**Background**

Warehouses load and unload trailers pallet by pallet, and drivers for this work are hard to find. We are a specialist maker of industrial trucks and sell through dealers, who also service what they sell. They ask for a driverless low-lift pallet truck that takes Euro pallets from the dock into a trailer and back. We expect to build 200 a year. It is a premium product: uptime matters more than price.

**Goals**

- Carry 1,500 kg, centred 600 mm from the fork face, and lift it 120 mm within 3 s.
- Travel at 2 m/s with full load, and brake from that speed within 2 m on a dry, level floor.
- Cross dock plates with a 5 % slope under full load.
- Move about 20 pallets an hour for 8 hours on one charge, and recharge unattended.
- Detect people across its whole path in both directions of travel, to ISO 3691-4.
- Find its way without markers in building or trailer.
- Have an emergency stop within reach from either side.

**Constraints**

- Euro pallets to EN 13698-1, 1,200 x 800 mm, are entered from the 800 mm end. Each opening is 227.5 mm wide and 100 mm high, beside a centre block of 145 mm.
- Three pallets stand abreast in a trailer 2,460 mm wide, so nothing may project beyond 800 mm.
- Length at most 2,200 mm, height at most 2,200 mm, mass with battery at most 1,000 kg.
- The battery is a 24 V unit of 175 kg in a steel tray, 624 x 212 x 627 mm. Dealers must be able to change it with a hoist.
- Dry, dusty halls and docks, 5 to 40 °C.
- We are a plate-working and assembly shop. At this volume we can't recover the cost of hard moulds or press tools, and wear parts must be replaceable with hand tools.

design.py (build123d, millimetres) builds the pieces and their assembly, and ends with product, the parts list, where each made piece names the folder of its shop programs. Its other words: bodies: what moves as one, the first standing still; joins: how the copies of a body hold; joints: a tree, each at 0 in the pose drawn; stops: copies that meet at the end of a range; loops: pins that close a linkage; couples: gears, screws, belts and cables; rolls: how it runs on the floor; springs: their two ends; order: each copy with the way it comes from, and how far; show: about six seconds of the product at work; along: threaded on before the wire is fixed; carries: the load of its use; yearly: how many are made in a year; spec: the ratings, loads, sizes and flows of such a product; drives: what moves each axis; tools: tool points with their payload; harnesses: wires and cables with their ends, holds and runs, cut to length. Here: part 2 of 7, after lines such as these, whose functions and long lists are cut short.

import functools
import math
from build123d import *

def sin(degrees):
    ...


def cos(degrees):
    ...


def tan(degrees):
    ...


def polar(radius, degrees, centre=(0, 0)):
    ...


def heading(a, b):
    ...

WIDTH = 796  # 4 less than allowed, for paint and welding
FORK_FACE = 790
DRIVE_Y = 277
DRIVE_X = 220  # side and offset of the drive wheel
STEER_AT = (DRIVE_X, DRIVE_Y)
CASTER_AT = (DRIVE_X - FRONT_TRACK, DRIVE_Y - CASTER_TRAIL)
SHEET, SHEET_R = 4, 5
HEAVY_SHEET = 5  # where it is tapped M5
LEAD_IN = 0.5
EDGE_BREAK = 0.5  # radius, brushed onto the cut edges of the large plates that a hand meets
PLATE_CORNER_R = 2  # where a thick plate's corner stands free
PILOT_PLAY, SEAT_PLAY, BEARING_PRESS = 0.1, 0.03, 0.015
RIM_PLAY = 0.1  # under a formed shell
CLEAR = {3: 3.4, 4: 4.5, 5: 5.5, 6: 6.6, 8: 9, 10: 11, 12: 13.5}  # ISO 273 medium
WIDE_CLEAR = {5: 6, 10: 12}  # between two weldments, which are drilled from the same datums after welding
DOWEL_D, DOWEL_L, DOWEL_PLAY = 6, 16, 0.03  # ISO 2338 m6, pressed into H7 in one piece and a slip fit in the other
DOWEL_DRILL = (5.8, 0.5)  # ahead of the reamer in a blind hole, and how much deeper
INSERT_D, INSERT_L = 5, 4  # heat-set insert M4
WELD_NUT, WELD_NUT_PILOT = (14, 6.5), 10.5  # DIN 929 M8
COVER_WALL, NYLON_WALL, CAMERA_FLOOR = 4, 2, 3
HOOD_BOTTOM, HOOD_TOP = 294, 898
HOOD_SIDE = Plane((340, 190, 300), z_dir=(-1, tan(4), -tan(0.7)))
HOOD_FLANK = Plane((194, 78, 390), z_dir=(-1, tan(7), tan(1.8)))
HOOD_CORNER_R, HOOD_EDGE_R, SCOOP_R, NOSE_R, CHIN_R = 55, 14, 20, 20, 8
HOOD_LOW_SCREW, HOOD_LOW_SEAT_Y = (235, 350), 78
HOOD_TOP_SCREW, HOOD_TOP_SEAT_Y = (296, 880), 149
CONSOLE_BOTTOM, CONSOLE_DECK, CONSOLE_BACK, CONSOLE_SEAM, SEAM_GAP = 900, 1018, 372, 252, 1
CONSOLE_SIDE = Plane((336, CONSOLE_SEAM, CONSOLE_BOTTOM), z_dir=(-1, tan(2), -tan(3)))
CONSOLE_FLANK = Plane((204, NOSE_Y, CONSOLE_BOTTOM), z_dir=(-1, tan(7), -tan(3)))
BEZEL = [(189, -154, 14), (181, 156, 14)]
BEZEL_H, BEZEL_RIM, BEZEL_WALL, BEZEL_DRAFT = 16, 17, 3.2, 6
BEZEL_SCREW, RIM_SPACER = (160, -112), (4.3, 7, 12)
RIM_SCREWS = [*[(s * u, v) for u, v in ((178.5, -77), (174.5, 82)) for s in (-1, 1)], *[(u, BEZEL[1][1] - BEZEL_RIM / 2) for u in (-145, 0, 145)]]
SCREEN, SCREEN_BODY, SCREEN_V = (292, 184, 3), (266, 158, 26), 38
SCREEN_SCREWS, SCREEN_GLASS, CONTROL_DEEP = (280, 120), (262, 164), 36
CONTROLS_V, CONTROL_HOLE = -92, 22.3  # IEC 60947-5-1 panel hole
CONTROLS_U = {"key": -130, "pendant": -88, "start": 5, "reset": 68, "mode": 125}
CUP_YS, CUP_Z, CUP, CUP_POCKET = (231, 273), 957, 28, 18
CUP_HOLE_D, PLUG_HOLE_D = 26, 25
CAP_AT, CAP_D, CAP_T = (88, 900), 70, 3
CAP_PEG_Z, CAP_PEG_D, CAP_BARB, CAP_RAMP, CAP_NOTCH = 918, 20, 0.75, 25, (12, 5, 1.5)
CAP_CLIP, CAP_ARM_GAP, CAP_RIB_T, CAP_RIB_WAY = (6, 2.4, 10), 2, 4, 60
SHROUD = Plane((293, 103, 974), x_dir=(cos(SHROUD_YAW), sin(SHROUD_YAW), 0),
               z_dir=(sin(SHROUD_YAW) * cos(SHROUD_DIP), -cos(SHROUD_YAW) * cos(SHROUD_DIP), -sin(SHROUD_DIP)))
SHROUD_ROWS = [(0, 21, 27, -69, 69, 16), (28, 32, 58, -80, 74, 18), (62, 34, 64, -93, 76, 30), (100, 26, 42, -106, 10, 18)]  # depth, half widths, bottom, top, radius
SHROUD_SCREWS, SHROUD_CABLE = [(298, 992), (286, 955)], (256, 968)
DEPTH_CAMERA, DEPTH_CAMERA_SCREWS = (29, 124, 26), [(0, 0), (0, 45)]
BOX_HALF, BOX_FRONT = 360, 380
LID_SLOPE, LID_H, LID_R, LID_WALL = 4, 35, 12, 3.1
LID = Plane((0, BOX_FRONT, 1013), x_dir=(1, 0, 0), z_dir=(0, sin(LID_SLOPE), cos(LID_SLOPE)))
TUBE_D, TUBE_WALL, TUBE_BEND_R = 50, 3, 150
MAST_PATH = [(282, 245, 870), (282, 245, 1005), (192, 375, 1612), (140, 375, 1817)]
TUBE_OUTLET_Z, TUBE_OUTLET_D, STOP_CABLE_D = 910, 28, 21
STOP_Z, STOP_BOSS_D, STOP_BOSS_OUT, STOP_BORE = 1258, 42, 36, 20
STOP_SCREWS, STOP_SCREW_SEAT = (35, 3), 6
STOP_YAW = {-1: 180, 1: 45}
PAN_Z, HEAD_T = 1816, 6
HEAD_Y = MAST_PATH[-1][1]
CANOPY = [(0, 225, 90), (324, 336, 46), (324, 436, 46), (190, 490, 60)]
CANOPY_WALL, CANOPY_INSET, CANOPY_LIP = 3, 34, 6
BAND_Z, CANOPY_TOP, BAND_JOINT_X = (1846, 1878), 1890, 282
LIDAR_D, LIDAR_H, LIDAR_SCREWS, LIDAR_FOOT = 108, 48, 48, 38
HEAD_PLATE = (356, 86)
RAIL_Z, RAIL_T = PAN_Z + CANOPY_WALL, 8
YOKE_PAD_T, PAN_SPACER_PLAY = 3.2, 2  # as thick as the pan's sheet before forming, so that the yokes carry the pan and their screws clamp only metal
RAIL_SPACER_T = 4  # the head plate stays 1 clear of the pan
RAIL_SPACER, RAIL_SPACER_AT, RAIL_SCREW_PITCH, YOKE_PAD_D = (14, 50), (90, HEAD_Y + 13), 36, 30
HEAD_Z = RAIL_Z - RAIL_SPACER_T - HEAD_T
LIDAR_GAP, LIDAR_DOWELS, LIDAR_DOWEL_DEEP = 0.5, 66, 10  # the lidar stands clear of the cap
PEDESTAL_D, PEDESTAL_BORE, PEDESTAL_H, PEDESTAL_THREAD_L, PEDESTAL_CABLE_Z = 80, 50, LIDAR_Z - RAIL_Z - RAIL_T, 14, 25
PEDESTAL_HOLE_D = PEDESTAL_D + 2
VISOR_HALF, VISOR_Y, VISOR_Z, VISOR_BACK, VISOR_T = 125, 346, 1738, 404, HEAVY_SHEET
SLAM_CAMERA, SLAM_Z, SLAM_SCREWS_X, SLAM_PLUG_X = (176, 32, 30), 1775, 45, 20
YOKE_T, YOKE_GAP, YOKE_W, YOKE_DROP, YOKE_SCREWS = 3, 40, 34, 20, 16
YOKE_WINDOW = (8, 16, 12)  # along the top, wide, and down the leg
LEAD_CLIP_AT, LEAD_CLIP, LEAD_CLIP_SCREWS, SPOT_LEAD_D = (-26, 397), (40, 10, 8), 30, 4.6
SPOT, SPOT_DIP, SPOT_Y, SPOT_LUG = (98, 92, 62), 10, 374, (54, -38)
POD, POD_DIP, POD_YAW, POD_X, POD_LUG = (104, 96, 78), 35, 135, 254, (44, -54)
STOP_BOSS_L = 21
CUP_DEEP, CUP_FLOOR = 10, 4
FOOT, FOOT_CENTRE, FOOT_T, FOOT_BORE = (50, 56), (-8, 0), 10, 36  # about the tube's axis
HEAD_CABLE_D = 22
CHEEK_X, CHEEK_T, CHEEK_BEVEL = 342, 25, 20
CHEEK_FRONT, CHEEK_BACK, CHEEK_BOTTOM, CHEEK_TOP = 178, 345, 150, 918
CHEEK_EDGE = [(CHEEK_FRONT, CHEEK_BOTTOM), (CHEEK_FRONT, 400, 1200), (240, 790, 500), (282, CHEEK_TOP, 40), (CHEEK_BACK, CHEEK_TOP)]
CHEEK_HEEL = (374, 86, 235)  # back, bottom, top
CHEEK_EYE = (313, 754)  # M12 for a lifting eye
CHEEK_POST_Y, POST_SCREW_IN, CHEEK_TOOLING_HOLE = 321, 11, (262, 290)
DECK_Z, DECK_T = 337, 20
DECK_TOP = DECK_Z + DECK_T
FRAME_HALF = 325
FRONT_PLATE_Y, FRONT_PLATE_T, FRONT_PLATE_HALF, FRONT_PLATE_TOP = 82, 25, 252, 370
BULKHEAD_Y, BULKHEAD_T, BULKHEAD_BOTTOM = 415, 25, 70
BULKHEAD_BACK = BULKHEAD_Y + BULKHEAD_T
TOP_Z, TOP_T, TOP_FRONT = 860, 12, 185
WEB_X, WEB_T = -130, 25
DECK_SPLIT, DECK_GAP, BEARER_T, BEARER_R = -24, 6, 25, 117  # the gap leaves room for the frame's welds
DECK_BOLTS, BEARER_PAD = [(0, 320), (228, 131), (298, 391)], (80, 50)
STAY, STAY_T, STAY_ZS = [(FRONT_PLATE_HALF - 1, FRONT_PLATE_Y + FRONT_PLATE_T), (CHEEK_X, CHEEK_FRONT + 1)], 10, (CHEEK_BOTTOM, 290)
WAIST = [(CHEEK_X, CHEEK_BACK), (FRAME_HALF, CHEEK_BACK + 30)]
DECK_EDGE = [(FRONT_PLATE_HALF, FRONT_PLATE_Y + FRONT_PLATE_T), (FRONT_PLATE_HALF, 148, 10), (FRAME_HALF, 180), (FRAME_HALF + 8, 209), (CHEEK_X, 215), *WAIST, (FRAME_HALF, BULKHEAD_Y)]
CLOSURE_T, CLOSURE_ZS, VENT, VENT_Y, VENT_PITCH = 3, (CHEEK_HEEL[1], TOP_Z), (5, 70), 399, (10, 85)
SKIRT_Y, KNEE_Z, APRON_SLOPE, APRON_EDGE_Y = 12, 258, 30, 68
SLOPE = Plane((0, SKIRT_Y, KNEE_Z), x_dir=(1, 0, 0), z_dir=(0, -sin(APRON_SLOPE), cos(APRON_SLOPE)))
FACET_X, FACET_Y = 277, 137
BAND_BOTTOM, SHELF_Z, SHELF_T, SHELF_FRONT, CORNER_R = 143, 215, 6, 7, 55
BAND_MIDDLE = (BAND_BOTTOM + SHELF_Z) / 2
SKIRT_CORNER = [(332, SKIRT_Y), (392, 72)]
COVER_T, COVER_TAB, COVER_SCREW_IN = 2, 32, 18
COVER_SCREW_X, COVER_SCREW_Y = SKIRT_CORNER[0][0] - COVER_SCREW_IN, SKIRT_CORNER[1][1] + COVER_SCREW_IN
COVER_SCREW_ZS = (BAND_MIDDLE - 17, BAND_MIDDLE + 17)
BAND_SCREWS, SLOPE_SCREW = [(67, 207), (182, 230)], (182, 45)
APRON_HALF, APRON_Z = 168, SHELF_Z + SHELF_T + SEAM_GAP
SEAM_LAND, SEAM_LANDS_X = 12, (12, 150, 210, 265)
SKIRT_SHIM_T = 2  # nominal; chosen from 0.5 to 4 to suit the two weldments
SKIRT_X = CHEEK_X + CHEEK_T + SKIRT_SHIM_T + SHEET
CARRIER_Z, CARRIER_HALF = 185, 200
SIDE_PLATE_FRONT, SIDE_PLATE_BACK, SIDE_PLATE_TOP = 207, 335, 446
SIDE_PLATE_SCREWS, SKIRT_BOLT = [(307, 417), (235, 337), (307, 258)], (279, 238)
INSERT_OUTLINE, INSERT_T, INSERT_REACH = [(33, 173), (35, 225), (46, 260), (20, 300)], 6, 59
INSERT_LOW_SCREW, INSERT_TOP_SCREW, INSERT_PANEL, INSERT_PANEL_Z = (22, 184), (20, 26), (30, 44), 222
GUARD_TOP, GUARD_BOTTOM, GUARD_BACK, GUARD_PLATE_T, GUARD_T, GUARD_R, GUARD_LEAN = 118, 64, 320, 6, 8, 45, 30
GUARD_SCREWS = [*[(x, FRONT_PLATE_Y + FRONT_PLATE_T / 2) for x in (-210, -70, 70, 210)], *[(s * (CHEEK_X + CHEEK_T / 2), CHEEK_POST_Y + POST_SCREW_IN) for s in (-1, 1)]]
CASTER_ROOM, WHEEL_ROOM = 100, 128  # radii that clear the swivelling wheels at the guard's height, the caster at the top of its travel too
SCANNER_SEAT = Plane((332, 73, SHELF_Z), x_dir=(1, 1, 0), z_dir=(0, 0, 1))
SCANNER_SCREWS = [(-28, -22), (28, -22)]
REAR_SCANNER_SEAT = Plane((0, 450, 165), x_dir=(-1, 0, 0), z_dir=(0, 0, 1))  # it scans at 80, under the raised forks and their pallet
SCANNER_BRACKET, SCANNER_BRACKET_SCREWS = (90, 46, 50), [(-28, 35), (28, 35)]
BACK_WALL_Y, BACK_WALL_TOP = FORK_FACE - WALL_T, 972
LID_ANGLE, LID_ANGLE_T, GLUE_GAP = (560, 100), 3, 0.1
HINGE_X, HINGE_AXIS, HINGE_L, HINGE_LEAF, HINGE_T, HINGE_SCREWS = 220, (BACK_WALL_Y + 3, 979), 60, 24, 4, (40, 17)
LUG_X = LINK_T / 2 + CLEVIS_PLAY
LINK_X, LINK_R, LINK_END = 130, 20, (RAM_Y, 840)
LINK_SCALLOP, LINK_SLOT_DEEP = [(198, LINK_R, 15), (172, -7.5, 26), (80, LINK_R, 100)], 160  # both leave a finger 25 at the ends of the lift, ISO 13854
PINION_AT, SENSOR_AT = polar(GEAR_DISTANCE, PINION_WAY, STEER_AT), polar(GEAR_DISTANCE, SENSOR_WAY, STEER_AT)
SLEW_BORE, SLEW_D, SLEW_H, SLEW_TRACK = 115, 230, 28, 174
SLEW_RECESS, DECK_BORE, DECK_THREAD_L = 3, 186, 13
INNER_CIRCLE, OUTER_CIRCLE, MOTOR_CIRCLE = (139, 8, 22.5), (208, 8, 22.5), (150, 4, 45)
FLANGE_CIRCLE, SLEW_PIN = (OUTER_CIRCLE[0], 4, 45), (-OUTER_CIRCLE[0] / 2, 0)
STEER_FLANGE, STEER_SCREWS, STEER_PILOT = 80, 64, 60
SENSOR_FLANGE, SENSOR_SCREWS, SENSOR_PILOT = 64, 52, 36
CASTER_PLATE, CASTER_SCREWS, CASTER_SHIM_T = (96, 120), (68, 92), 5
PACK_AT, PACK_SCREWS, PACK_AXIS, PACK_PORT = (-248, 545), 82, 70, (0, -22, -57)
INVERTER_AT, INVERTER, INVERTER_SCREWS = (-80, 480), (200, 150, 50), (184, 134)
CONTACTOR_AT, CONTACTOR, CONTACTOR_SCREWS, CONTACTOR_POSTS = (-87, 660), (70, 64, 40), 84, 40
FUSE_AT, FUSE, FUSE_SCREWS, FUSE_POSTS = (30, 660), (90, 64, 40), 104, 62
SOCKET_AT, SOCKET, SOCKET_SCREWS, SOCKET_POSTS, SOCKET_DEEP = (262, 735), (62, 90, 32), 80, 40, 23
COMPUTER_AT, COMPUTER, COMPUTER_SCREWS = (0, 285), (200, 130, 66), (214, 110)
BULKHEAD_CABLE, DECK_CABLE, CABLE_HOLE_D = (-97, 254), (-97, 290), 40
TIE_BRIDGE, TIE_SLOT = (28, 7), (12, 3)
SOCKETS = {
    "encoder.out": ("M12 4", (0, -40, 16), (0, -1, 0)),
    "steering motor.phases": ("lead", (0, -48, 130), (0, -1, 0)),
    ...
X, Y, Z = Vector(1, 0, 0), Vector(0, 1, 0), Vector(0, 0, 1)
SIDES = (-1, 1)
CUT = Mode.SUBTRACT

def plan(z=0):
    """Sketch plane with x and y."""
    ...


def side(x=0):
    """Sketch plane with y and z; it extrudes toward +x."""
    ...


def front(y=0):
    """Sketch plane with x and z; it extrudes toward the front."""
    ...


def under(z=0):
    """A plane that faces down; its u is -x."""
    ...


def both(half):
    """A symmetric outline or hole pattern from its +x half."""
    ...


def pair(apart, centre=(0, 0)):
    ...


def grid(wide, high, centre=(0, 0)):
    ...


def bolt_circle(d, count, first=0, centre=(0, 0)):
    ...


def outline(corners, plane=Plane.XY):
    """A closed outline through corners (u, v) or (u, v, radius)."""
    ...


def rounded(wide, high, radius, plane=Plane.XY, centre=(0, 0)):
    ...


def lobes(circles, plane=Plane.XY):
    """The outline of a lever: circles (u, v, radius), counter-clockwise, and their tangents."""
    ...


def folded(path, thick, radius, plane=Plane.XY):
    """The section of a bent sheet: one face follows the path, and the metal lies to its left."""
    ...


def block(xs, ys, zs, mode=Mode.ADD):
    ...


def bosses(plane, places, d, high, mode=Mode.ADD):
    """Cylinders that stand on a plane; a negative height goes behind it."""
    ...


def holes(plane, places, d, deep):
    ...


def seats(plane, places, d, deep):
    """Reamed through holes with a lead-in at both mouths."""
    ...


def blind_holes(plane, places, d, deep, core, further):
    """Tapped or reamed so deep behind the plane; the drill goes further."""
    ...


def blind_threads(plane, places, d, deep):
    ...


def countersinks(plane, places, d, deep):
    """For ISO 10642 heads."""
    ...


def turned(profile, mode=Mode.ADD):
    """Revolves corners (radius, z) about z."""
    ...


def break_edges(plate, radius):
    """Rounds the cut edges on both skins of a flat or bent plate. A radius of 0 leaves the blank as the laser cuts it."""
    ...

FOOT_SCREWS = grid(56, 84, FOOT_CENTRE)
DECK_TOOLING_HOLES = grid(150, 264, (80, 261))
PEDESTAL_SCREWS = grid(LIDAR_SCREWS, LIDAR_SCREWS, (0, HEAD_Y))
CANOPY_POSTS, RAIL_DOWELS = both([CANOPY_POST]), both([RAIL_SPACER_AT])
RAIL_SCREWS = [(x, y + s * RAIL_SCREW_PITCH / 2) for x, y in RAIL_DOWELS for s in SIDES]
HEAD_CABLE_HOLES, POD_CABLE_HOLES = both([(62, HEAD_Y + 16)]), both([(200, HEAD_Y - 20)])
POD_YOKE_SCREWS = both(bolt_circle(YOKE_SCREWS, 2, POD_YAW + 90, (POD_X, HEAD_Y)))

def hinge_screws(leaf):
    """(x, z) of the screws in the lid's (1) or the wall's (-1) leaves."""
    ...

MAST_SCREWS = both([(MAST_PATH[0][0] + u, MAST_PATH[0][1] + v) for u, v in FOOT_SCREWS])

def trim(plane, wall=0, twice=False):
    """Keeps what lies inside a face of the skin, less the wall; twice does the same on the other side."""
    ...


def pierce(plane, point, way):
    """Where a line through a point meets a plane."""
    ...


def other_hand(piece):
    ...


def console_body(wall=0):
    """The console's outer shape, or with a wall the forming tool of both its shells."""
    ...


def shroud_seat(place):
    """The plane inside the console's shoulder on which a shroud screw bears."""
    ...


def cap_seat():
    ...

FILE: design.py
def bezel_body(wall=0, past=0):
    """A tray with a raised rim, in the desk's frame."""
    def ring(inset, z):
        return outline(both([(u - inset, v - math.copysign(inset, v), r - inset if inset < BEZEL_RIM / 2 else BEZEL_RIM + 6 - inset) for u, v, r in BEZEL]), plan(z))
    with BuildPart() as body:
        loft([ring(wall + z * tan(BEZEL_DRAFT), z) for z in (-past, BEZEL_H - wall)], ruled=True)
        loft([ring(BEZEL_RIM - wall - z * tan(BEZEL_DRAFT), z) for z in (BEZEL_WALL - wall, BEZEL_H + 1)], ruled=True, mode=CUT)
        fillet(body.faces().sort_by(Axis.Z)[-1].edges(), 5.5 - wall)
    return body.part


def screen_window():
    return rounded(SCREEN_BODY[0] + 2, SCREEN_BODY[1] + 2, 4, centre=(0, SCREEN_V))


def make_bezel():
    with BuildPart() as bezel:
        add(bezel_body())
        add(bezel_body(BEZEL_WALL, 5), mode=CUT)
        extrude(screen_window(), BEZEL_WALL, mode=CUT)
        holes(plan(), grid(*SCREEN_SCREWS, (0, SCREEN_V)), INSERT_D, BEZEL_WALL)
        holes(plan(), [(u, CONTROLS_V) for u in CONTROLS_U.values()], CONTROL_HOLE, BEZEL_WALL)
        holes(plan(), both([BEZEL_SCREW]) + RIM_SCREWS, CLEAR[4], BEZEL_H)
    return bezel.part


def cup_seat(y):
    """On the console's side, in the middle of a window, facing out."""
    return Plane(pierce(CONSOLE_SIDE, (0, y, CUP_Z), X), x_dir=Y, z_dir=X)


def make_screw_cup():
    """A square cup washer that sinks a console screw; the flange is wedged to the console's draft."""
    with BuildPart() as cup:
        extrude(rounded(CUP, CUP, 4, plan(-2)), 4.2)
        split(bisect_by=Plane((0, 0, 0.5), z_dir=(0, tan(3), 1)))
        bosses(plan(-CUP_DEEP), [(0, 0)], CUP_HOLE_D - 0.6, CUP_DEEP + 2)
        extrude(rounded(CUP_POCKET, CUP_POCKET, 4, plan(CUP_FLOOR - CUP_DEEP)), 20, mode=CUT)
        holes(plan(), [(0, 0)], CLEAR[5], -CUP_DEEP)
    return cup.part


def shroud_body(wall=0):
    with BuildPart() as body:
        sections = []
        for (depth, low, high, bottom, top, radius), mitre in zip(SHROUD_ROWS, (1, 0, -0.6, -1)):
            depth += mitre * wall
            sections.append(outline(both([(low - 1.4 * wall, bottom + wall, 14 - wall), (high - 1.4 * wall, top - wall, radius - wall)]), plan(-depth)))
        loft(sections, ruled=True)
    return body.part


@functools.cache
def make_right_camera_shroud():
    """In the camera's frame: it looks along z."""
    (wide, high, deep), local = DEPTH_CAMERA, SHROUD.location.inverse()
    screws = [Plane(local * shroud_seat(place).location) for place in SHROUD_SCREWS]
    with BuildPart() as room:
        add(shroud_body(NYLON_WALL))
        extrude(rounded(wide + 1 + 2 * NYLON_WALL, high + 1 + 2 * NYLON_WALL, wide), -deep - CAMERA_FLOOR, mode=CUT)
        for seat in screws:
            holes(seat, [(0, 0)], 11, -45)
    with BuildPart() as shroud:
        add(shroud_body())
        add(room.part, mode=CUT)
        add(local * console_body(), mode=CUT)
        extrude(rounded(wide + 1, high + 1, wide), -deep, mode=CUT)
        holes(plan(-deep), DEPTH_CAMERA_SCREWS, CLEAR[3], -CAMERA_FLOOR)
        holes(plan(-deep), [SOCKETS["depth camera.usb"][1]], 18, -CAMERA_FLOOR)
        for seat in screws:
            holes(seat, [(0, 0)], INSERT_D, -COVER_WALL - INSERT_L - 3)
    return shroud.part


def make_left_camera_shroud():
    return other_hand(make_right_camera_shroud())


@functools.cache
def make_right_round_cap():
    """It laps over the hood's top edge. A peg, short enough to pass the camera shroud, holds it in the console:
    two arms curl from a rib, and their barbs let go on shallow ramps when the cap is prised at its notch."""
    face, seat = Plane(pierce(CONSOLE_FLANK, (0, *CAP_AT), X), z_dir=(1, -tan(7), 0)), cap_seat()
    with BuildPart() as flanks:
        block((150, 260), (0, 180), (800, 1000))
        trim(CONSOLE_FLANK)
        trim(HOOD_FLANK, -0.2)
    with BuildPart() as clip:
        (wide, thick, long), r, grip = CAP_CLIP, CAP_PEG_D / 2 - 0.15, COVER_WALL
        turned([(0, grip), (r, grip), (r + CAP_BARB, grip + CAP_BARB / tan(CAP_RAMP)), (r, long - 1), (0, long - 1)])
        block((-CAP_PEG_D, CAP_PEG_D), (-wide / 2, wide / 2), (0, long), Mode.INTERSECT)
        turned([(0, CAP_ARM_GAP), (r, CAP_ARM_GAP), (r, long - 1), (r - 1, long), (0, long)])
        holes(plan(), [(0, 0)], 2 * (r - thick), long)
        for s in SIDES:
            extrude(outline([(0, s * wide / 2), (s * CAP_PEG_D, s * wide / 2), polar(s * CAP_PEG_D, CAP_RIB_WAY)]), long, mode=CUT)
        extrude(Rot(0, 0, CAP_RIB_WAY) * rounded(2 * r - 0.2, CAP_RIB_T, CAP_RIB_T, plan(-1)), long)
    with BuildPart() as cap:
        bosses(face.offset(CAP_T), [(0, 0)], CAP_D, -10)
        fillet(cap.faces().sort_by(Axis.X)[-1].edges(), 2)
        add(flanks.part, mode=CUT)
        notch = Plane(face.origin - Z * CAP_D / 2, x_dir=Z.cross(face.z_dir), z_dir=face.z_dir)
        extrude(rounded(CAP_NOTCH[0], 2 * CAP_NOTCH[1], 2, notch), CAP_NOTCH[2], both=True, mode=CUT)
        add(Plane(seat.origin, x_dir=Z.cross(seat.z_dir), z_dir=seat.z_dir).location * clip.part)
    return cap.part


def make_left_round_cap():
    return other_hand(make_right_round_cap())


# ---------------------------------------------------------------- battery lid
def lid_body(wall=0, low=0):
    """In the lid's own frame: the rim on z = 0, the front edge on y = 0. The draft equals the slope, so the back stands upright."""
    long = (BACK_WALL_Y + LID_ANGLE_T + LID_WALL - BOX_FRONT) / cos(LID_SLOPE)
    with BuildPart() as body:
        block((-WIDTH / 2, WIDTH / 2), (-20, long + 20), (low, LID_H - wall))
        trim(Plane((0, 0, 0), z_dir=(0, 1, -tan(LID_SLOPE))), wall)
        trim(Plane((0, long, 0), z_dir=(0, -1, -tan(LID_SLOPE))), wall)
        trim(Plane((BOX_HALF, 0, 0), z_dir=(-1, 0, -tan(12))), wall, twice=True)
        fillet(body.edges().filter_by_position(Axis.Z, low + 1, LID_H), LID_R - wall)
    return body.part


def make_battery_lid():
    with BuildPart() as lid:
        add(lid_body(low=RIM_PLAY))
        add(lid_body(LID_WALL), mode=CUT)
        back = Plane(LID.location.inverse() * front(FORK_FACE).location)
        holes(back, hinge_screws(1), CLEAR[4], 12)
    return lid.part


def make_lid_angle():
    """Bonded into the lid's back corner, it takes the hinges' torque into the top."""
    back = BACK_WALL_Y + LID_ANGLE_T
    corner = (back, pierce(LID.offset(LID_H - LID_WALL - GLUE_GAP), (0, back, 0), Z).Z)
    with BuildPart() as angle:
        extrude(folded([(back, HINGE_AXIS[1] + 6), corner, polar(-LID_ANGLE[1], -LID_SLOPE, corner)], LID_ANGLE_T, 7, side()), LID_ANGLE[0] / 2, both=True)
        holes(front(back), hinge_screws(1), CLEAR[4], LID_ANGLE_T)
    return angle.part


# ---------------------------------------------------------------- canopy
def canopy_outline(inset, z):
    with BuildSketch() as sketch:
        add(outline(both(CANOPY)))
        if inset:
            offset(amount=-inset)
    return plan(z) * sketch.sketch


def canopy_pan_body(wall=0, past=0):
    floor, knee = PAN_Z, BAND_Z[0] - CANOPY_LIP
    flare = math.degrees(math.atan(CANOPY_INSET / (knee - floor)))
    with BuildPart() as body:
        loft([canopy_outline(CANOPY_INSET + wall * tan(45 - flare / 2), floor + wall), canopy_outline(wall, knee + wall * tan(flare / 2)),
              canopy_outline(wall - (CANOPY_LIP + past) * tan(3), BAND_Z[0] + past)], ruled=True)
        fillet(body.edges().filter_by_position(Axis.Z, floor, knee + wall).filter_by(Plane.XY), 7 - wall)
    return body.part


def canopy_cap_body(wall=0, past=0):
    inset = lambda z: (z - BAND_Z[1]) * tan(10) + wall / cos(10)
    with BuildPart() as body:
        loft([canopy_outline(inset(z), z) for z in (BAND_Z[1] - past, CANOPY_TOP - wall)], ruled=True)
        fillet(body.faces().sort_by(Axis.Z)[-1].edges(), 9 - wall)
    return body.part


def pan_openings():
    """For the mast tubes, and for the spacers that carry the rail."""
    wide, long = (size + PAN_SPACER_PLAY for size in RAIL_SPACER)
    return [*tube_mouths(10), *[rounded(wide, long, wide, centre=dowel) for dowel in RAIL_DOWELS]]


def make_canopy_pan():
    with BuildPart() as pan:
        add(canopy_pan_body())
        add(canopy_pan_body(CANOPY_WALL, 5), mode=CUT)
        for opening in pan_openings():
            extrude(plan(HEAD_Z) * opening, 20, mode=CUT)
        holes(plan(HEAD_Z), both([(POD_X, HEAD_Y)]), YOKE_PAD_D + PAN_SPACER_PLAY, 20)
        holes(plan(HEAD_Z), HEAD_CABLE_HOLES + POD_CABLE_HOLES, HEAD_CABLE_D, 20)
    return pan.part


def make_canopy_cap():
    with BuildPart() as cap:
        add(canopy_cap_body())
        add(canopy_cap_body(CANOPY_WALL, 5), mode=CUT)
        holes(plan(CANOPY_TOP), CANOPY_POSTS, CLEAR[5], -10)
        holes(plan(CANOPY_TOP), [(0, HEAD_Y)], PEDESTAL_HOLE_D, -10)
    return cap.part


def band_joint(gap):
    (x0, y0, _), (x1, y1, _) = CANOPY[:2]
    return (BAND_JOINT_X + gap, y0 + (y1 - y0) * (BAND_JOINT_X + gap - x0) / (x1 - x0))


def light_band(gap):
    """The front (gap < 0) or the rear length of the diffuser, cut square at the two joints."""
    joint, across = band_joint(gap), heading(CANOPY[0], CANOPY[1]) + 90
    with BuildPart() as band:
        extrude(canopy_outline(0, RIM_PLAY), BAND_Z[1] - BAND_Z[0] - 2 * RIM_PLAY)
        extrude(canopy_outline(CANOPY_WALL, 0), BAND_Z[1] - BAND_Z[0], mode=CUT)
        extrude(outline(both([polar(-200, across, joint), polar(20, across, joint)])), BAND_Z[1] - BAND_Z[0], mode=Mode.INTERSECT if gap < 0 else CUT)
    return band.part


def make_front_light_band():
    return light_band(-0.25)


def make_rear_light_band():
    return light_band(0.25)


def tube_mouths(play):
    """Slots about the places where the leaning tubes pass the middle of the head plate."""
    *_, bend, top = mast_path(1)
    x = pierce(plan(HEAD_Z + HEAD_T / 2), top, top - bend).X
    return [rounded(TUBE_D + 3.5 + play, TUBE_D + play, TUBE_D, centre=(s * x, HEAD_Y)) for s in SIDES]


# ---------------------------------------------------------------- mast
def mast_path(s):
    return [Vector(s * x, y, z) for x, y, z in MAST_PATH]


def stop_plane(s):
    """On the tube's axis at the stop button: z along the button, x up the tube."""
    _, low, high, _ = mast_path(s)
    up, out = (high - low).normalized(), Vector(*polar(1, STOP_YAW[s]))
    return Plane(pierce(plan(STOP_Z), low, up), x_dir=up, z_dir=out - up * out.dot(up))


def outlet_plane(s):
    return Plane((s * MAST_PATH[0][0], MAST_PATH[0][1], TUBE_OUTLET_Z), z_dir=-s * X)


def mast_tube(s):
    with BuildPart() as tube:
        with BuildLine():
            FilletPolyline(*mast_path(s), radius=TUBE_BEND_R)
        with BuildSketch(Plane(mast_path(s)[0])):
            Circle(TUBE_D / 2)
            Circle(TUBE_D / 2 - TUBE_WALL, mode=CUT)
        sweep()
        holes(stop_plane(s), [(0, 0)], STOP_CABLE_D, TUBE_D)
        holes(outlet_plane(s), [(0, 0)], TUBE_OUTLET_D, TUBE_D)
    return tube.part


def make_left_mast_tube():
    return mast_tube(-1)


def make_right_mast_tube():
    return mast_tube(1)


def make_stop_boss():
    with BuildPart() as boss:
        bosses(plan(STOP_BOSS_OUT), [(0, 0)], STOP_BOSS_D, -STOP_BOSS_L)
        chamfer(boss.edges().sort_by(Axis.Z)[-1], 1)
        seats(plan(), [(0, 0)], STOP_BORE, STOP_BOSS_OUT)
        blind_threads(plan(STOP_BOSS_OUT), bolt_circle(*STOP_SCREWS), 3, 7)
        holes(side(-TUBE_D), [(0, 0)], TUBE_D, 2 * TUBE_D)
    return boss.part


def make_mast_foot():
    """Its outer edge follows the cover bracket."""
    (x, y, _), (inner, half) = MAST_PATH[0], FOOT
    with BuildPart() as foot:
        extrude(outline([(-inner, half, 6), (-inner, -half, 6), *[(bracket_x(y + v) - HEAVY_SHEET / cos(2) - x, v) for v in (-half, half)]]), FOOT_T / 2, both=True)
        holes(plan(-FOOT_T / 2), [(0, 0)], FOOT_BORE, FOOT_T)
        holes(plan(-FOOT_T / 2), FOOT_SCREWS, CLEAR[10], FOOT_T)
    return foot.part


@functools.cache
def make_right_cover_bracket():
    """Welded to a mast foot; console and hood are screwed to it."""
    face = HOOD_TOP_SEAT_Y + COVER_WALL
    with BuildPart() as bracket:
        extrude(folded([(HOOD_TOP_SCREW[0] - 14, face), (bracket_x(face), face), (bracket_x(290), 290)], HEAVY_SHEET, SHEET_R, plan(TOP_Z + 2)), CUP_Z + 15 - TOP_Z)
        leg = Plane((bracket_x(0), 0, 0), x_dir=(tan(2), 1, 0), z_dir=(1, -tan(2), 0))
        extrude(outline([(100, HOOD_TOP - 4), (180, HOOD_TOP - 4), (215, CUP_Z + 20), (100, CUP_Z + 20)], leg), 60, both=True, mode=CUT)
        holes(front(face), [HOOD_TOP_SCREW], WELD_NUT_PILOT, -HEAVY_SHEET)
        holes(side(300), [(y, CUP_Z) for y in CUP_YS], 5, 40)
    return bracket.part


def make_left_cover_bracket():
    return other_hand(make_right_cover_bracket())


def bracket_x(y):
    return cup_seat(y).origin.X - CUP_DEEP - 0.4


def make_head_plate(edge_break=EDGE_BREAK):
    with BuildPart() as plate:
        extrude(rounded(*HEAD_PLATE, 30, centre=(0, HEAD_Y)), HEAD_T)
        break_edges(plate.part, edge_break)
        for mouth in tube_mouths(PILOT_PLAY):
            extrude(mouth, HEAD_T, mode=CUT)
        holes(plan(), RAIL_SCREWS, 4, HEAD_T)
        seats(plan(), RAIL_DOWELS, DOWEL_D, HEAD_T)
        holes(plan(), HEAD_CABLE_HOLES, HEAD_CABLE_D, HEAD_T)
    return plate.part


def make_canopy_rail():
    """It stands on the head plate by two spacers and two spring pins, and carries the pods, the lidar's pedestal and the cap's posts."""
    with BuildPart() as rail:
        extrude(canopy_outline(CANOPY_INSET + 6, 0), RAIL_T)
        for mouth in tube_mouths(10):
            extrude(mouth, RAIL_T, mode=CUT)
        holes(plan(), RAIL_SCREWS, CLEAR[4], RAIL_T)
        seats(plan(), RAIL_DOWELS, DOWEL_D, RAIL_T)
        countersinks(under(), PEDESTAL_SCREWS, 5, RAIL_T)
        holes(plan(), CANOPY_POSTS + POD_YOKE_SCREWS, 5, RAIL_T)
        holes(plan(), HEAD_CABLE_HOLES + POD_CABLE_HOLES, HEAD_CABLE_D, RAIL_T)
    return rail.part


def make_rail_spacer():
    with BuildPart() as spacer:
        extrude(rounded(*RAIL_SPACER, RAIL_SPACER[0]), -RAIL_SPACER_T)
        holes(plan(), [(0, s * RAIL_SCREW_PITCH / 2) for s in SIDES], CLEAR[4], -RAIL_SPACER_T)
        holes(plan(), [(0, 0)], CLEAR[DOWEL_D], -RAIL_SPACER_T)
    return spacer.part


def make_yoke_pad():
    with BuildPart() as pad:
        bosses(plan(), [(0, 0)], YOKE_PAD_D, YOKE_PAD_T)
        holes(plan(), [(0, s * YOKE_SCREWS / 2) for s in SIDES], CLEAR[5], YOKE_PAD_T)
    return pad.part


def make_lidar_pedestal():
    """It rises through the cap, so that the lidar stands on metal all the way down to the mast."""
    with BuildPart() as pedestal:
        bosses(plan(), [(0, 0)], PEDESTAL_D, PEDESTAL_H)
        chamfer(pedestal.edges().filter_by(GeomType.CIRCLE), LEAD_IN)
        seats(plan(), [(0, 0)], PEDESTAL_BORE, PEDESTAL_H)
        for face in (plan(PEDESTAL_H), under()):
            blind_threads(face, grid(LIDAR_SCREWS, LIDAR_SCREWS), 5, PEDESTAL_THREAD_L)
        blind_holes(plan(PEDESTAL_H), bolt_circle(LIDAR_DOWELS, 2, 90), DOWEL_D, LIDAR_DOWEL_DEEP, *DOWEL_DRILL)
        holes(side(), [(0, PEDESTAL_CABLE_Z)], PLUG_HOLE_D, -PEDESTAL_D)
    return pedestal.part


def make_visor():
    """The angle between the tubes that carries the SLAM camera and the blue spot."""
    with BuildPart() as visor:
        extrude(folded([(VISOR_Y, HEAD_Z), (VISOR_Y, VISOR_Z), (VISOR_BACK, VISOR_Z)], VISOR_T, SHEET_R, side()), VISOR_HALF, both=True)
        holes(front(VISOR_Y), both([(SLAM_SCREWS_X, SLAM_Z)]), CLEAR[4], -VISOR_T)
        holes(front(VISOR_Y), [(SLAM_PLUG_X, SLAM_Z)], HEAD_CABLE_D, -VISOR_T)
        holes(plan(VISOR_Z), [(0, SPOT_Y + s * YOKE_SCREWS / 2) for s in SIDES], 5, VISOR_T)
        holes(plan(VISOR_Z), pair(LEAD_CLIP_SCREWS, LEAD_CLIP_AT), CLEAR[4], VISOR_T)
    return visor.part


@functools.cache
def make_spot_yoke():
    """It hangs from z = 0; a bolt along x squeezes its legs onto the lug of a lamp or pod."""
    half, long = YOKE_GAP / 2 + YOKE_T, YOKE_DROP + 11
    with BuildPart() as yoke:
        extrude(folded([(half, -long), (half, 0), (-half, 0), (-half, -long)], YOKE_T, YOKE_T, front()), YOKE_W / 2, both=True)
        extrude(outline(both([(10, -long, 7), (YOKE_W / 2, -14), (YOKE_W / 2, 0)]), side()), half, both=True, mode=Mode.INTERSECT)
        holes(side(-half), [(0, -YOKE_DROP)], CLEAR[6], 2 * half)
        holes(plan(), [(0, s * YOKE_SCREWS / 2) for s in SIDES], CLEAR[5], -YOKE_T)
    return yoke.part


def make_yoke():
    """The pods' yoke has a window across each bend."""
    (along, wide, down), half = YOKE_WINDOW, YOKE_GAP / 2 + YOKE_T
    with BuildPart() as yoke:
        add(make_spot_yoke())
        for s in SIDES:
            block((s * (half - along), s * half), (-wide / 2, wide / 2), (-down, 0), CUT)
    return yoke.part


def make_lead_clip():
    with BuildPart() as clip:
        extrude(rounded(*LEAD_CLIP[:2], LEAD_CLIP[1]), LEAD_CLIP[2])
        extrude(rounded(SPOT_LEAD_D, 2 * SPOT_LEAD_D, SPOT_LEAD_D, front()), LEAD_CLIP[1], both=True, mode=CUT)
        holes(plan(), pair(LEAD_CLIP_SCREWS), 4, LEAD_CLIP[2])
    return clip.part


# ---------------------------------------------------------------- skirt and guard
@functools.cache
def apron_sheet():
    """The sloping top of the skirt, of which the apron and its two wings are lengths."""
    ear_z = KNEE_Z + (FACET_Y - SKIRT_Y) * tan(APRON_SLOPE)
    up = lambda y: (y - SKIRT_Y) / cos(APRON_SLOPE)
    hood_x = HOOD_SIDE.origin.X + 1
    with BuildPart() as apron:
        extrude(folded([(CHEEK_FRONT - 2, ear_z), (FACET_Y, ear_z), (SKIRT_Y, KNEE_Z), (SKIRT_Y, APRON_Z)], SHEET, SHEET_R, side()), SKIRT_X, both=True)
        extrude(outline(both([(hood_x, up(APRON_EDGE_Y), HOOD_CORNER_R + 5), (hood_x, 260)]), SLOPE), 50, both=True, mode=CUT)
        for s in SIDES:
            block((s * FACET_X, s * WIDTH), (0, SKIRT_Y + 8), (SHELF_Z, KNEE_Z + 1), CUT)
            extrude(outline([(s * FACET_X, -10), (s * FACET_X, 7), (s * SKIRT_X, up(FACET_Y) - 4), (s * WIDTH, 0)], SLOPE), 10, both=True, mode=CUT)
        holes(front(SKIRT_Y), both(BAND_SCREWS[1:]), WIDE_CLEAR[5], -SHEET)
        holes(SLOPE, both([SLOPE_SCREW]), WIDE_CLEAR[5], -SHEET)
    return apron.part


def make_apron(edge_break=EDGE_BREAK):
    """Its seams are open between the lands at their ends, where it is welded."""
    low, end = APRON_Z + SEAM_LAND, polar((APRON_EDGE_Y - SKIRT_Y) / cos(APRON_SLOPE) - SEAM_LAND, APRON_SLOPE, (SKIRT_Y, KNEE_Z))
    seam = [(0, low), (end[0], low), *[polar(s * 20, APRON_SLOPE + 90, end) for s in SIDES], (0, end[1])]
    with BuildPart() as apron:
        add(apron_sheet())
        trim(side(-APRON_HALF - SEAM_GAP), twice=True)
        for s in SIDES:
            extrude(outline(seam, side(s * APRON_HALF)), s * SEAM_GAP, mode=CUT)
        break_edges(apron.part, edge_break)
        holes(SLOPE, both([INSERT_TOP_SCREW]), 4, -SHEET)
    return apron.part


@functools.cache
def make_right_apron_wing():
    with BuildPart() as wing:
        add(apron_sheet())
        trim(side(APRON_HALF + SEAM_GAP))
    return wing.part


def make_left_apron_wing():
    return other_hand(make_right_apron_wing())


def make_front_band(edge_break=EDGE_BREAK):
    half = SKIRT_CORNER[0][0] - COVER_T
    with BuildPart() as band:
        extrude(outline(both([(half, BAND_BOTTOM), (half, SHELF_Z), (FACET_X, SHELF_Z), (FACET_X, APRON_Z - SEAM_GAP)])), -SHEET)
        for x, top in both([(x, APRON_Z) for x in SEAM_LANDS_X]):
            block((x - SEAM_LAND / 2, x + SEAM_LAND / 2), (SHELF_Z, top), (-SHEET, 0))
        break_edges(band.part, edge_break)
        holes(plan(), both(BAND_SCREWS[:1]), WIDE_CLEAR[5], -SHEET)
        holes(plan(), both([(COVER_SCREW_X, z) for z in COVER_SCREW_ZS] + [INSERT_LOW_SCREW]), 4, -SHEET)
    return band.part


def make_apron_carrier():
    knee = (SKIRT_Y + SHEET, KNEE_Z - SHEET * tan(APRON_SLOPE))
    with BuildPart() as carrier:
        extrude(folded([polar(58, APRON_SLOPE, knee), knee, (knee[0], CARRIER_Z), (FRONT_PLATE_Y, CARRIER_Z)], HEAVY_SHEET, SHEET_R, side()), CARRIER_HALF, both=True)
        holes(front(knee[0]), both(BAND_SCREWS), 5, -HEAVY_SHEET)
        holes(SLOPE.offset(-SHEET), both([SLOPE_SCREW]), 5, -HEAVY_SHEET)
        holes(SLOPE.offset(-SHEET), both([INSERT_TOP_SCREW]), CLEAR[6], -HEAVY_SHEET)
    return carrier.part

@functools.cache
def make_right_side_plate(edge_break=EDGE_BREAK):
    corner, toe = (SKIRT_X, FACET_Y), (FACET_X + 1, SKIRT_Y + SHEET + 2)
    under = lambda y: KNEE_Z + (y - SKIRT_Y) * tan(APRON_SLOPE) - SHEET / cos(APRON_SLOPE) - 0.1
    ledge = under(FACET_Y - 3)
    facet = Plane((*toe, 0), x_dir=Vector(*corner) - Vector(*toe), z_dir=(Vector(*corner) - Vector(*toe)).cross(Z))
    long = math.dist(corner, toe)
    with BuildPart() as plate:
        extrude(folded([toe, corner, (SKIRT_X, SIDE_PLATE_BACK)], SHEET, SHEET_R, plan(SHELF_Z)), ledge - SHELF_Z)
        extrude(outline([(CHEEK_FRONT + 6, ledge), (SIDE_PLATE_FRONT - 8, ledge + 8, 10), (SIDE_PLATE_FRONT, SIDE_PLATE_TOP, 14),
                         (SIDE_PLATE_BACK, SIDE_PLATE_TOP, 14), (SIDE_PLATE_BACK, ledge)], side(SKIRT_X)), -SHEET)
        rise = long * (FACET_Y - 3 - toe[1]) / (FACET_Y - toe[1])
        extrude(outline([(0, under(toe[1])), (rise, ledge), (0, ledge)], facet), 10, both=True, mode=CUT)
        break_edges(plate.part, edge_break)
        countersinks(side(SKIRT_X), SIDE_PLATE_SCREWS, 5, SHEET)
        holes(side(SKIRT_X), [SKIRT_BOLT], WIDE_CLEAR[10], -SHEET)
    return plate.part


def make_left_side_plate(edge_break=EDGE_BREAK):
    return other_hand(make_right_side_plate(edge_break))


def make_skirt_shim():
    near, far, low, high = SIDE_PLATE_FRONT + 8, SIDE_PLATE_BACK - 4, SHELF_Z + 4, SIDE_PLATE_TOP - 2
    with BuildPart() as shim:
        extrude(rounded(far - near, high - low, 14, side(), ((near + far) / 2, (low + high) / 2)), SKIRT_SHIM_T / 2, both=True)
        holes(side(-SKIRT_SHIM_T / 2), SIDE_PLATE_SCREWS, CLEAR[8], SKIRT_SHIM_T)
        holes(side(-SKIRT_SHIM_T / 2), [SKIRT_BOLT], CLEAR[12], SKIRT_SHIM_T)
    return shim.part


@functools.cache
def make_right_shelf(edge_break=EDGE_BREAK):
    with BuildPart() as shelf:
        extrude(outline([(FACET_X + 1, SHELF_FRONT), (WIDTH / 2, SHELF_FRONT, CORNER_R), (WIDTH / 2, SIDE_PLATE_BACK - 14, 25), (SKIRT_X, SIDE_PLATE_BACK),
                         (SKIRT_X, FACET_Y), (FACET_X + 1, SKIRT_Y + SHEET + 2)], plan(-SHELF_T / 2)), SHELF_T)
        break_edges(shelf.part, edge_break)
        countersinks(SCANNER_SEAT.offset(SHELF_T / 2 - SHELF_Z), SCANNER_SCREWS, 5, SHELF_T)
    return shelf.part


def make_left_shelf(edge_break=EDGE_BREAK):
    return other_hand(make_right_shelf(edge_break))


def make_side_band():
    """Symmetric about its middle height, so that one piece serves both sides."""
    x, y = SKIRT_CORNER[1]
    with BuildPart() as band:
        extrude(folded([(x, y + 4), (x, SIDE_PLATE_BACK - 22), (x - 18, SIDE_PLATE_BACK - 4)], SHEET, 12), (SHELF_Z - BAND_BOTTOM) / 2, both=True)
        holes(side(x), [(COVER_SCREW_Y, z - BAND_MIDDLE) for z in COVER_SCREW_ZS], 4, -SHEET)
    return band.part


def make_scanner_cover():
    """Its inner face lies on z = 0; the window shows the scanner's lamps and display."""
    half = math.dist(*SKIRT_CORNER) / 2
    tip = polar(COVER_TAB, -45, (half, 0))
    with BuildPart() as cover:
        extrude(folded([(-tip[0], tip[1]), (-half, 0), (half, 0), tip], COVER_T, COVER_T, front()), (SHELF_Z - BAND_BOTTOM) / 2 - 1, both=True)
        extrude(outline(both([(11, -17, 4), (16, 1), (31, 1, 2), (31, 13, 2)])), COVER_T, mode=CUT)
        for s in SIDES:
            x, z = polar(COVER_SCREW_IN, -45, (half, 0))
            holes(Plane((s * x, 0, z), x_dir=Y, z_dir=(s, 0, 1)), [(z - BAND_MIDDLE, 0) for z in COVER_SCREW_ZS], CLEAR[4], COVER_T)
    return cover.part


def make_scanner_bracket():
    """The rear scanner hangs from it, in an arch of the bulkhead."""
    wide, reach, high = SCANNER_BRACKET
    with BuildPart() as bracket:
        extrude(folded([(0, high), (0, 0), (reach, 0)], HEAVY_SHEET, SHEET_R, side()), wide / 2, both=True)
        holes(front(), SCANNER_BRACKET_SCREWS, CLEAR[8], -HEAVY_SHEET)
        holes(plan(), [(u, REAR_SCANNER_SEAT.origin.Y - v - BULKHEAD_BACK) for u, v in SCANNER_SCREWS], CLEAR[5], HEAVY_SHEET)
    return bracket.part


def make_skirt_insert():
    knee = (SKIRT_Y, KNEE_Z)
    with BuildPart() as hollow:
        extrude(folded([(SKIRT_Y, INSERT_OUTLINE[0][1]), knee, polar(INSERT_REACH - 2 * NYLON_WALL, APRON_SLOPE, knee)], INSERT_T / 2, SHEET_R + SHEET, side()), 60, both=True)
        extrude(outline(both([(x - 2 * NYLON_WALL, z + NYLON_WALL) for x, z in INSERT_OUTLINE]), front()), -100, mode=Mode.INTERSECT)
        extrude(rounded(*[size + 2 * NYLON_WALL for size in INSERT_PANEL], 7, front(SKIRT_Y), (0, INSERT_PANEL_Z)), INSERT_T, mode=CUT)
        holes(front(SKIRT_Y), both([INSERT_LOW_SCREW]), 10, INSERT_T)
        holes(SLOPE, both([INSERT_TOP_SCREW]), 10, INSERT_T)
    with BuildPart() as insert:
        extrude(folded([(SKIRT_Y, INSERT_OUTLINE[0][1]), knee, polar(INSERT_REACH, APRON_SLOPE, knee)], INSERT_T, SHEET_R + SHEET, side()), 60, both=True)
        extrude(outline(both(INSERT_OUTLINE), front()), -100, mode=Mode.INTERSECT)
        add(hollow.part, mode=CUT)
        for y, deep in ((SKIRT_Y - INSERT_T, -2), (SKIRT_Y, 2)):
            extrude(rounded(*INSERT_PANEL, 5, front(y), (0, INSERT_PANEL_Z)), deep, mode=CUT)
        holes(front(SKIRT_Y), both([INSERT_LOW_SCREW]), CLEAR[4], INSERT_T)
        holes(SLOPE, both([INSERT_TOP_SCREW]), CLEAR[4], INSERT_T)
    return insert.part


def make_guard_plate(edge_break=EDGE_BREAK):
    with BuildPart() as plate:
        extrude(outline(both([(WIDTH / 2, 0, CORNER_R), (WIDTH / 2, CHEEK_BACK - 1, 25), (CHEEK_X - 4, CHEEK_BACK - 1), (CHEEK_X - 4, FRONT_PLATE_Y + FRONT_PLATE_T + 8, 30)])), GUARD_PLATE_T)
        holes(plan(), [CASTER_AT], 2 * CASTER_ROOM, GUARD_PLATE_T)
        holes(plan(), [STEER_AT], 2 * WHEEL_ROOM, GUARD_PLATE_T)
        break_edges(plate.part, edge_break)
        holes(plan(), GUARD_SCREWS, CLEAR[10], GUARD_PLATE_T)
    return plate.part


def make_guard_bar(edge_break=EDGE_BREAK):
    """One strip with two bends; its front leans back to clear ramps."""
    top, inner = GUARD_TOP - GUARD_PLATE_T, WIDTH / 2 - 2 - GUARD_T
    leaning = Plane((0, GUARD_T + 1, top), x_dir=X, z_dir=(0, -sin(GUARD_LEAN), cos(GUARD_LEAN)))
    with BuildPart() as former:
        extrude(outline(both([(inner, 0, GUARD_R), (inner, 500)]), leaning), 300, both=True)
        block((-WIDTH, WIDTH), (-50, GUARD_BACK), (GUARD_BOTTOM, top), Mode.INTERSECT)
    with BuildPart() as bar:
        thicken([f for f in former.faces() if abs(f.normal_at().Z) < 0.9 and f.normal_at().Y < 0.9], GUARD_T)
        break_edges(bar.part, edge_break)
    return bar.part


# ---------------------------------------------------------------- drive frame
def cheek_outline():
    back, bottom, top = CHEEK_HEEL
    return outline([*CHEEK_EDGE, (CHEEK_BACK, top), (back, top, PLATE_CORNER_R), (back, bottom, PLATE_CORNER_R), (CHEEK_BACK, bottom, PLATE_CORNER_R), (CHEEK_BACK, GUARD_TOP),
                    (CHEEK_POST_Y, GUARD_TOP), (CHEEK_POST_Y, CHEEK_BOTTOM)])


@functools.cache
def make_right_cheek(edge_break=EDGE_BREAK):
    with BuildPart() as cheek:
        extrude(side() * cheek_outline(), CHEEK_T)
        chamfer([e for e in cheek.faces().sort_by(Axis.X)[-1].edges() if e.center().Y < CHEEK_BACK - 1 and e.center().Z > CHEEK_BOTTOM + 1], CHEEK_BEVEL)
        break_edges(cheek.part, edge_break)
        blind_threads(side(CHEEK_T), SIDE_PLATE_SCREWS, 5, 14)
        holes(side(), [SKIRT_BOLT], 10, CHEEK_T)
        holes(side(), [CHEEK_EYE], 12, CHEEK_T)
        holes(side(), [CHEEK_TOOLING_HOLE], CLEAR[6], CHEEK_T)
        blind_threads(under(GUARD_TOP), [(-CHEEK_T / 2, GUARD_SCREWS[-1][1])], 10, 22)
    return cheek.part


def make_left_cheek(edge_break=EDGE_BREAK):
    return other_hand(make_right_cheek(edge_break))


def make_drive_deck():
    """The machined carrier of the whole drive. It is never welded: the frame rests on it at three bolts, which can't warp the bearing's seat."""
    left, near, far, r = DECK_SPLIT + DECK_GAP, DECK_EDGE[0][1] + DECK_GAP, BULKHEAD_Y - DECK_GAP, 18
    with BuildPart() as deck:
        extrude(lobes([(left + r, near + r, r), (*DECK_BOLTS[1], r), (*STEER_AT, SLEW_D / 2 + 4), (*DECK_BOLTS[2], r), (left + r, far - r, r)]), DECK_T)
        holes(plan(), [STEER_AT], DECK_BORE, DECK_T)
        holes(plan(), [STEER_AT], SLEW_D + SEAT_PLAY, SLEW_RECESS)
        holes(plan(), bolt_circle(*OUTER_CIRCLE, STEER_AT), CLEAR[8], DECK_T)
        holes(plan(), bolt_circle(*FLANGE_CIRCLE, STEER_AT), 8, DECK_T)
        holes(plan(), DECK_BOLTS, 12, DECK_T)
        holes(plan(), [PINION_AT], STEER_PILOT, DECK_T)
        blind_threads(plan(DECK_T), grid(STEER_SCREWS, STEER_SCREWS, PINION_AT), 6, DECK_THREAD_L)
        holes(plan(), [SENSOR_AT], SENSOR_PILOT, DECK_T)
        blind_threads(plan(DECK_T), grid(SENSOR_SCREWS, SENSOR_SCREWS, SENSOR_AT), 5, DECK_THREAD_L)
        holes(plan(), [*DECK_TOOLING_HOLES, (DRIVE_X + SLEW_PIN[0], DRIVE_Y)], CLEAR[6], DECK_T)
    return deck.part


def make_caster_deck():
    with BuildPart() as deck:
        extrude(outline(both(DECK_EDGE)), DECK_T)
        split(bisect_by=side(DECK_SPLIT), keep=Keep.BOTTOM)
        holes(plan(), [DECK_CABLE], CABLE_HOLE_D, DECK_T)
        holes(plan(), grid(*CASTER_SCREWS, CASTER_AT), 10, DECK_T)
    return deck.part


def bearer(corners, bolt):
    """It lies on the drive deck, clear of the motor's flange."""
    with BuildPart() as plate:
        extrude(outline(corners), BEARER_T)
        holes(plan(), [STEER_AT], 2 * BEARER_R, BEARER_T)
        holes(plan(), [bolt], CLEAR[12], BEARER_T)
    return plate.part


def make_inner_bearer():
    near_left, far_left, near_right, far_right = grid(*BEARER_PAD, (DECK_SPLIT, DECK_BOLTS[0][1]))
    return bearer([(*corner, 6) for corner in (near_left, near_right, far_right, far_left)], DECK_BOLTS[0])


def make_front_bearer():
    """It also ties the cheek to the front plate, on whose top edge it lies."""
    lap, left, right = FRONT_PLATE_Y + 8, 140, 195
    return bearer([(left, lap), (right, lap), (right, DECK_EDGE[0][1]), *DECK_EDGE[:5], (CHEEK_X, DRIVE_Y - 30), (DRIVE_X, DRIVE_Y - 30), (left, 130)], DECK_BOLTS[1])


def make_rear_bearer():
    """It also ties the cheek to the bulkhead."""
    return bearer([(DRIVE_X, DRIVE_Y + 30), (CHEEK_X, DRIVE_Y + 30), *DECK_EDGE[5:], (DRIVE_X, BULKHEAD_Y)], DECK_BOLTS[2])


def make_corner_stay():
    """It closes the frame in front of the drive wheel, from the front plate to the cheek."""
    with BuildPart() as stay:
        block((0, math.dist(*STAY)), (0, STAY_T), STAY_ZS)
    return stay.part


def make_front_plate():
    ear = HOOD_LOW_SCREW[0] - 17
    with BuildPart() as plate:
        extrude(outline(both([(FRONT_PLATE_HALF, GUARD_TOP), (FRONT_PLATE_HALF, FRONT_PLATE_TOP, 8), (ear, FRONT_PLATE_TOP), (ear - 15, DECK_TOP)]), front()), -FRONT_PLATE_T)
        holes(front(), both([HOOD_LOW_SCREW]), 8, -FRONT_PLATE_T)
        blind_threads(under(GUARD_TOP), [(x, FRONT_PLATE_T / 2) for x, _ in GUARD_SCREWS[:4]], 10, 22)
    return plate.part


def make_web(edge_break=EDGE_BREAK):
    with BuildPart() as web:
        block((-WEB_T / 2, WEB_T / 2), (FRONT_PLATE_Y + FRONT_PLATE_T, BULKHEAD_Y), (GUARD_TOP + 4, DECK_Z))
        chamfer(web.edges().filter_by(Axis.X).group_by(Axis.Z)[-1], 15)
        break_edges(web.part, edge_break)
    return web.part


def make_bulkhead(edge_break=EDGE_BREAK):
    with BuildPart() as wall:
        block((-FRAME_HALF, FRAME_HALF), (BULKHEAD_BOTTOM, TOP_Z - TOP_T), (-BULKHEAD_T, 0))
        for s in SIDES:
            extrude(rounded(2 * LUG_X, 2 * LINK_SLOT_DEEP, 6, centre=(s * LINK_X, TOP_Z - TOP_T)), -BULKHEAD_T, mode=CUT)
        extrude(rounded(36, SOCKET_POSTS + 36, 8, centre=SOCKET_AT), -BULKHEAD_T, mode=CUT)
        extrude(rounded(SCANNER_BRACKET[0], 2 * (REAR_SCANNER_SEAT.origin.Z + 3 - BULKHEAD_BOTTOM), 4, centre=(0, BULKHEAD_BOTTOM)), -BULKHEAD_T, mode=CUT)
        fillet(wall.edges().filter_by(Axis.Z).group_by(Axis.Y)[0], PLATE_CORNER_R)
        holes(plan(), [PACK_AT], 52, -BULKHEAD_T)
        holes(plan(), [BULKHEAD_CABLE], CABLE_HOLE_D, -BULKHEAD_T)
        break_edges(wall.part, edge_break)
        holes(plan(), pair(PACK_SCREWS, PACK_AT), CLEAR[10], -BULKHEAD_T)
        holes(plan(), grid(*INVERTER_SCREWS, INVERTER_AT) + pair(SOCKET_SCREWS, SOCKET_AT), 6, -BULKHEAD_T)
        holes(plan(), pair(CONTACTOR_SCREWS, CONTACTOR_AT) + pair(FUSE_SCREWS, FUSE_AT), 5, -BULKHEAD_T)
        holes(plan(), [(u, REAR_SCANNER_SEAT.origin.Z + v) for u, v in SCANNER_BRACKET_SCREWS], 8, -BULKHEAD_T)
    return wall.part


def make_top_plate():
    narrow = MAST_PATH[0][0] + 34
    with BuildPart() as plate:
        extrude(outline(both([(narrow, TOP_FRONT, 8), (narrow, 304), (CHEEK_X, 304), *WAIST, (FRAME_HALF, BULKHEAD_BACK)])), -TOP_T)
        holes(plan(), both([MAST_PATH[0][:2]]), FOOT_BORE, -TOP_T)
        holes(plan(), MAST_SCREWS, 10, -TOP_T)
        holes(plan(), grid(*COMPUTER_SCREWS, COMPUTER_AT), 5, -TOP_T)
    return plate.part


def make_side_closure(edge_break=EDGE_BREAK):
    """It keeps fingers from the gears and terminals, and vents the bay. Symmetric about its middle height, so that one piece serves both sides."""
    cheek, corner = WAIST
    with BuildPart() as closure:
        extrude(folded([(FRAME_HALF, BULKHEAD_Y + BULKHEAD_T / 2), corner, polar(28, heading(corner, cheek), corner)], CLOSURE_T, CLOSURE_T),
                (CLOSURE_ZS[1] - CLOSURE_ZS[0]) / 2, both=True)
        with BuildSketch(side(FRAME_HALF)):
            with Locations((VENT_Y, 0)):
                with GridLocations(*VENT_PITCH, 3, 8):
                    SlotOverall(VENT[1], VENT[0], rotation=90)
        extrude(amount=CLOSURE_T, mode=CUT)
        break_edges(closure.part, edge_break)
    return closure.part


def make_tie_bridge():
    with BuildPart() as bridge:
        extrude(outline(both([(TIE_BRIDGE[0] / 2, TIE_BRIDGE[1], 3), (TIE_BRIDGE[0] / 2, 0), (TIE_SLOT[0] / 2, 0), (TIE_SLOT[0] / 2, TIE_SLOT[1], 1)]), side()), SHEET / 2, both=True)
    return bridge.part
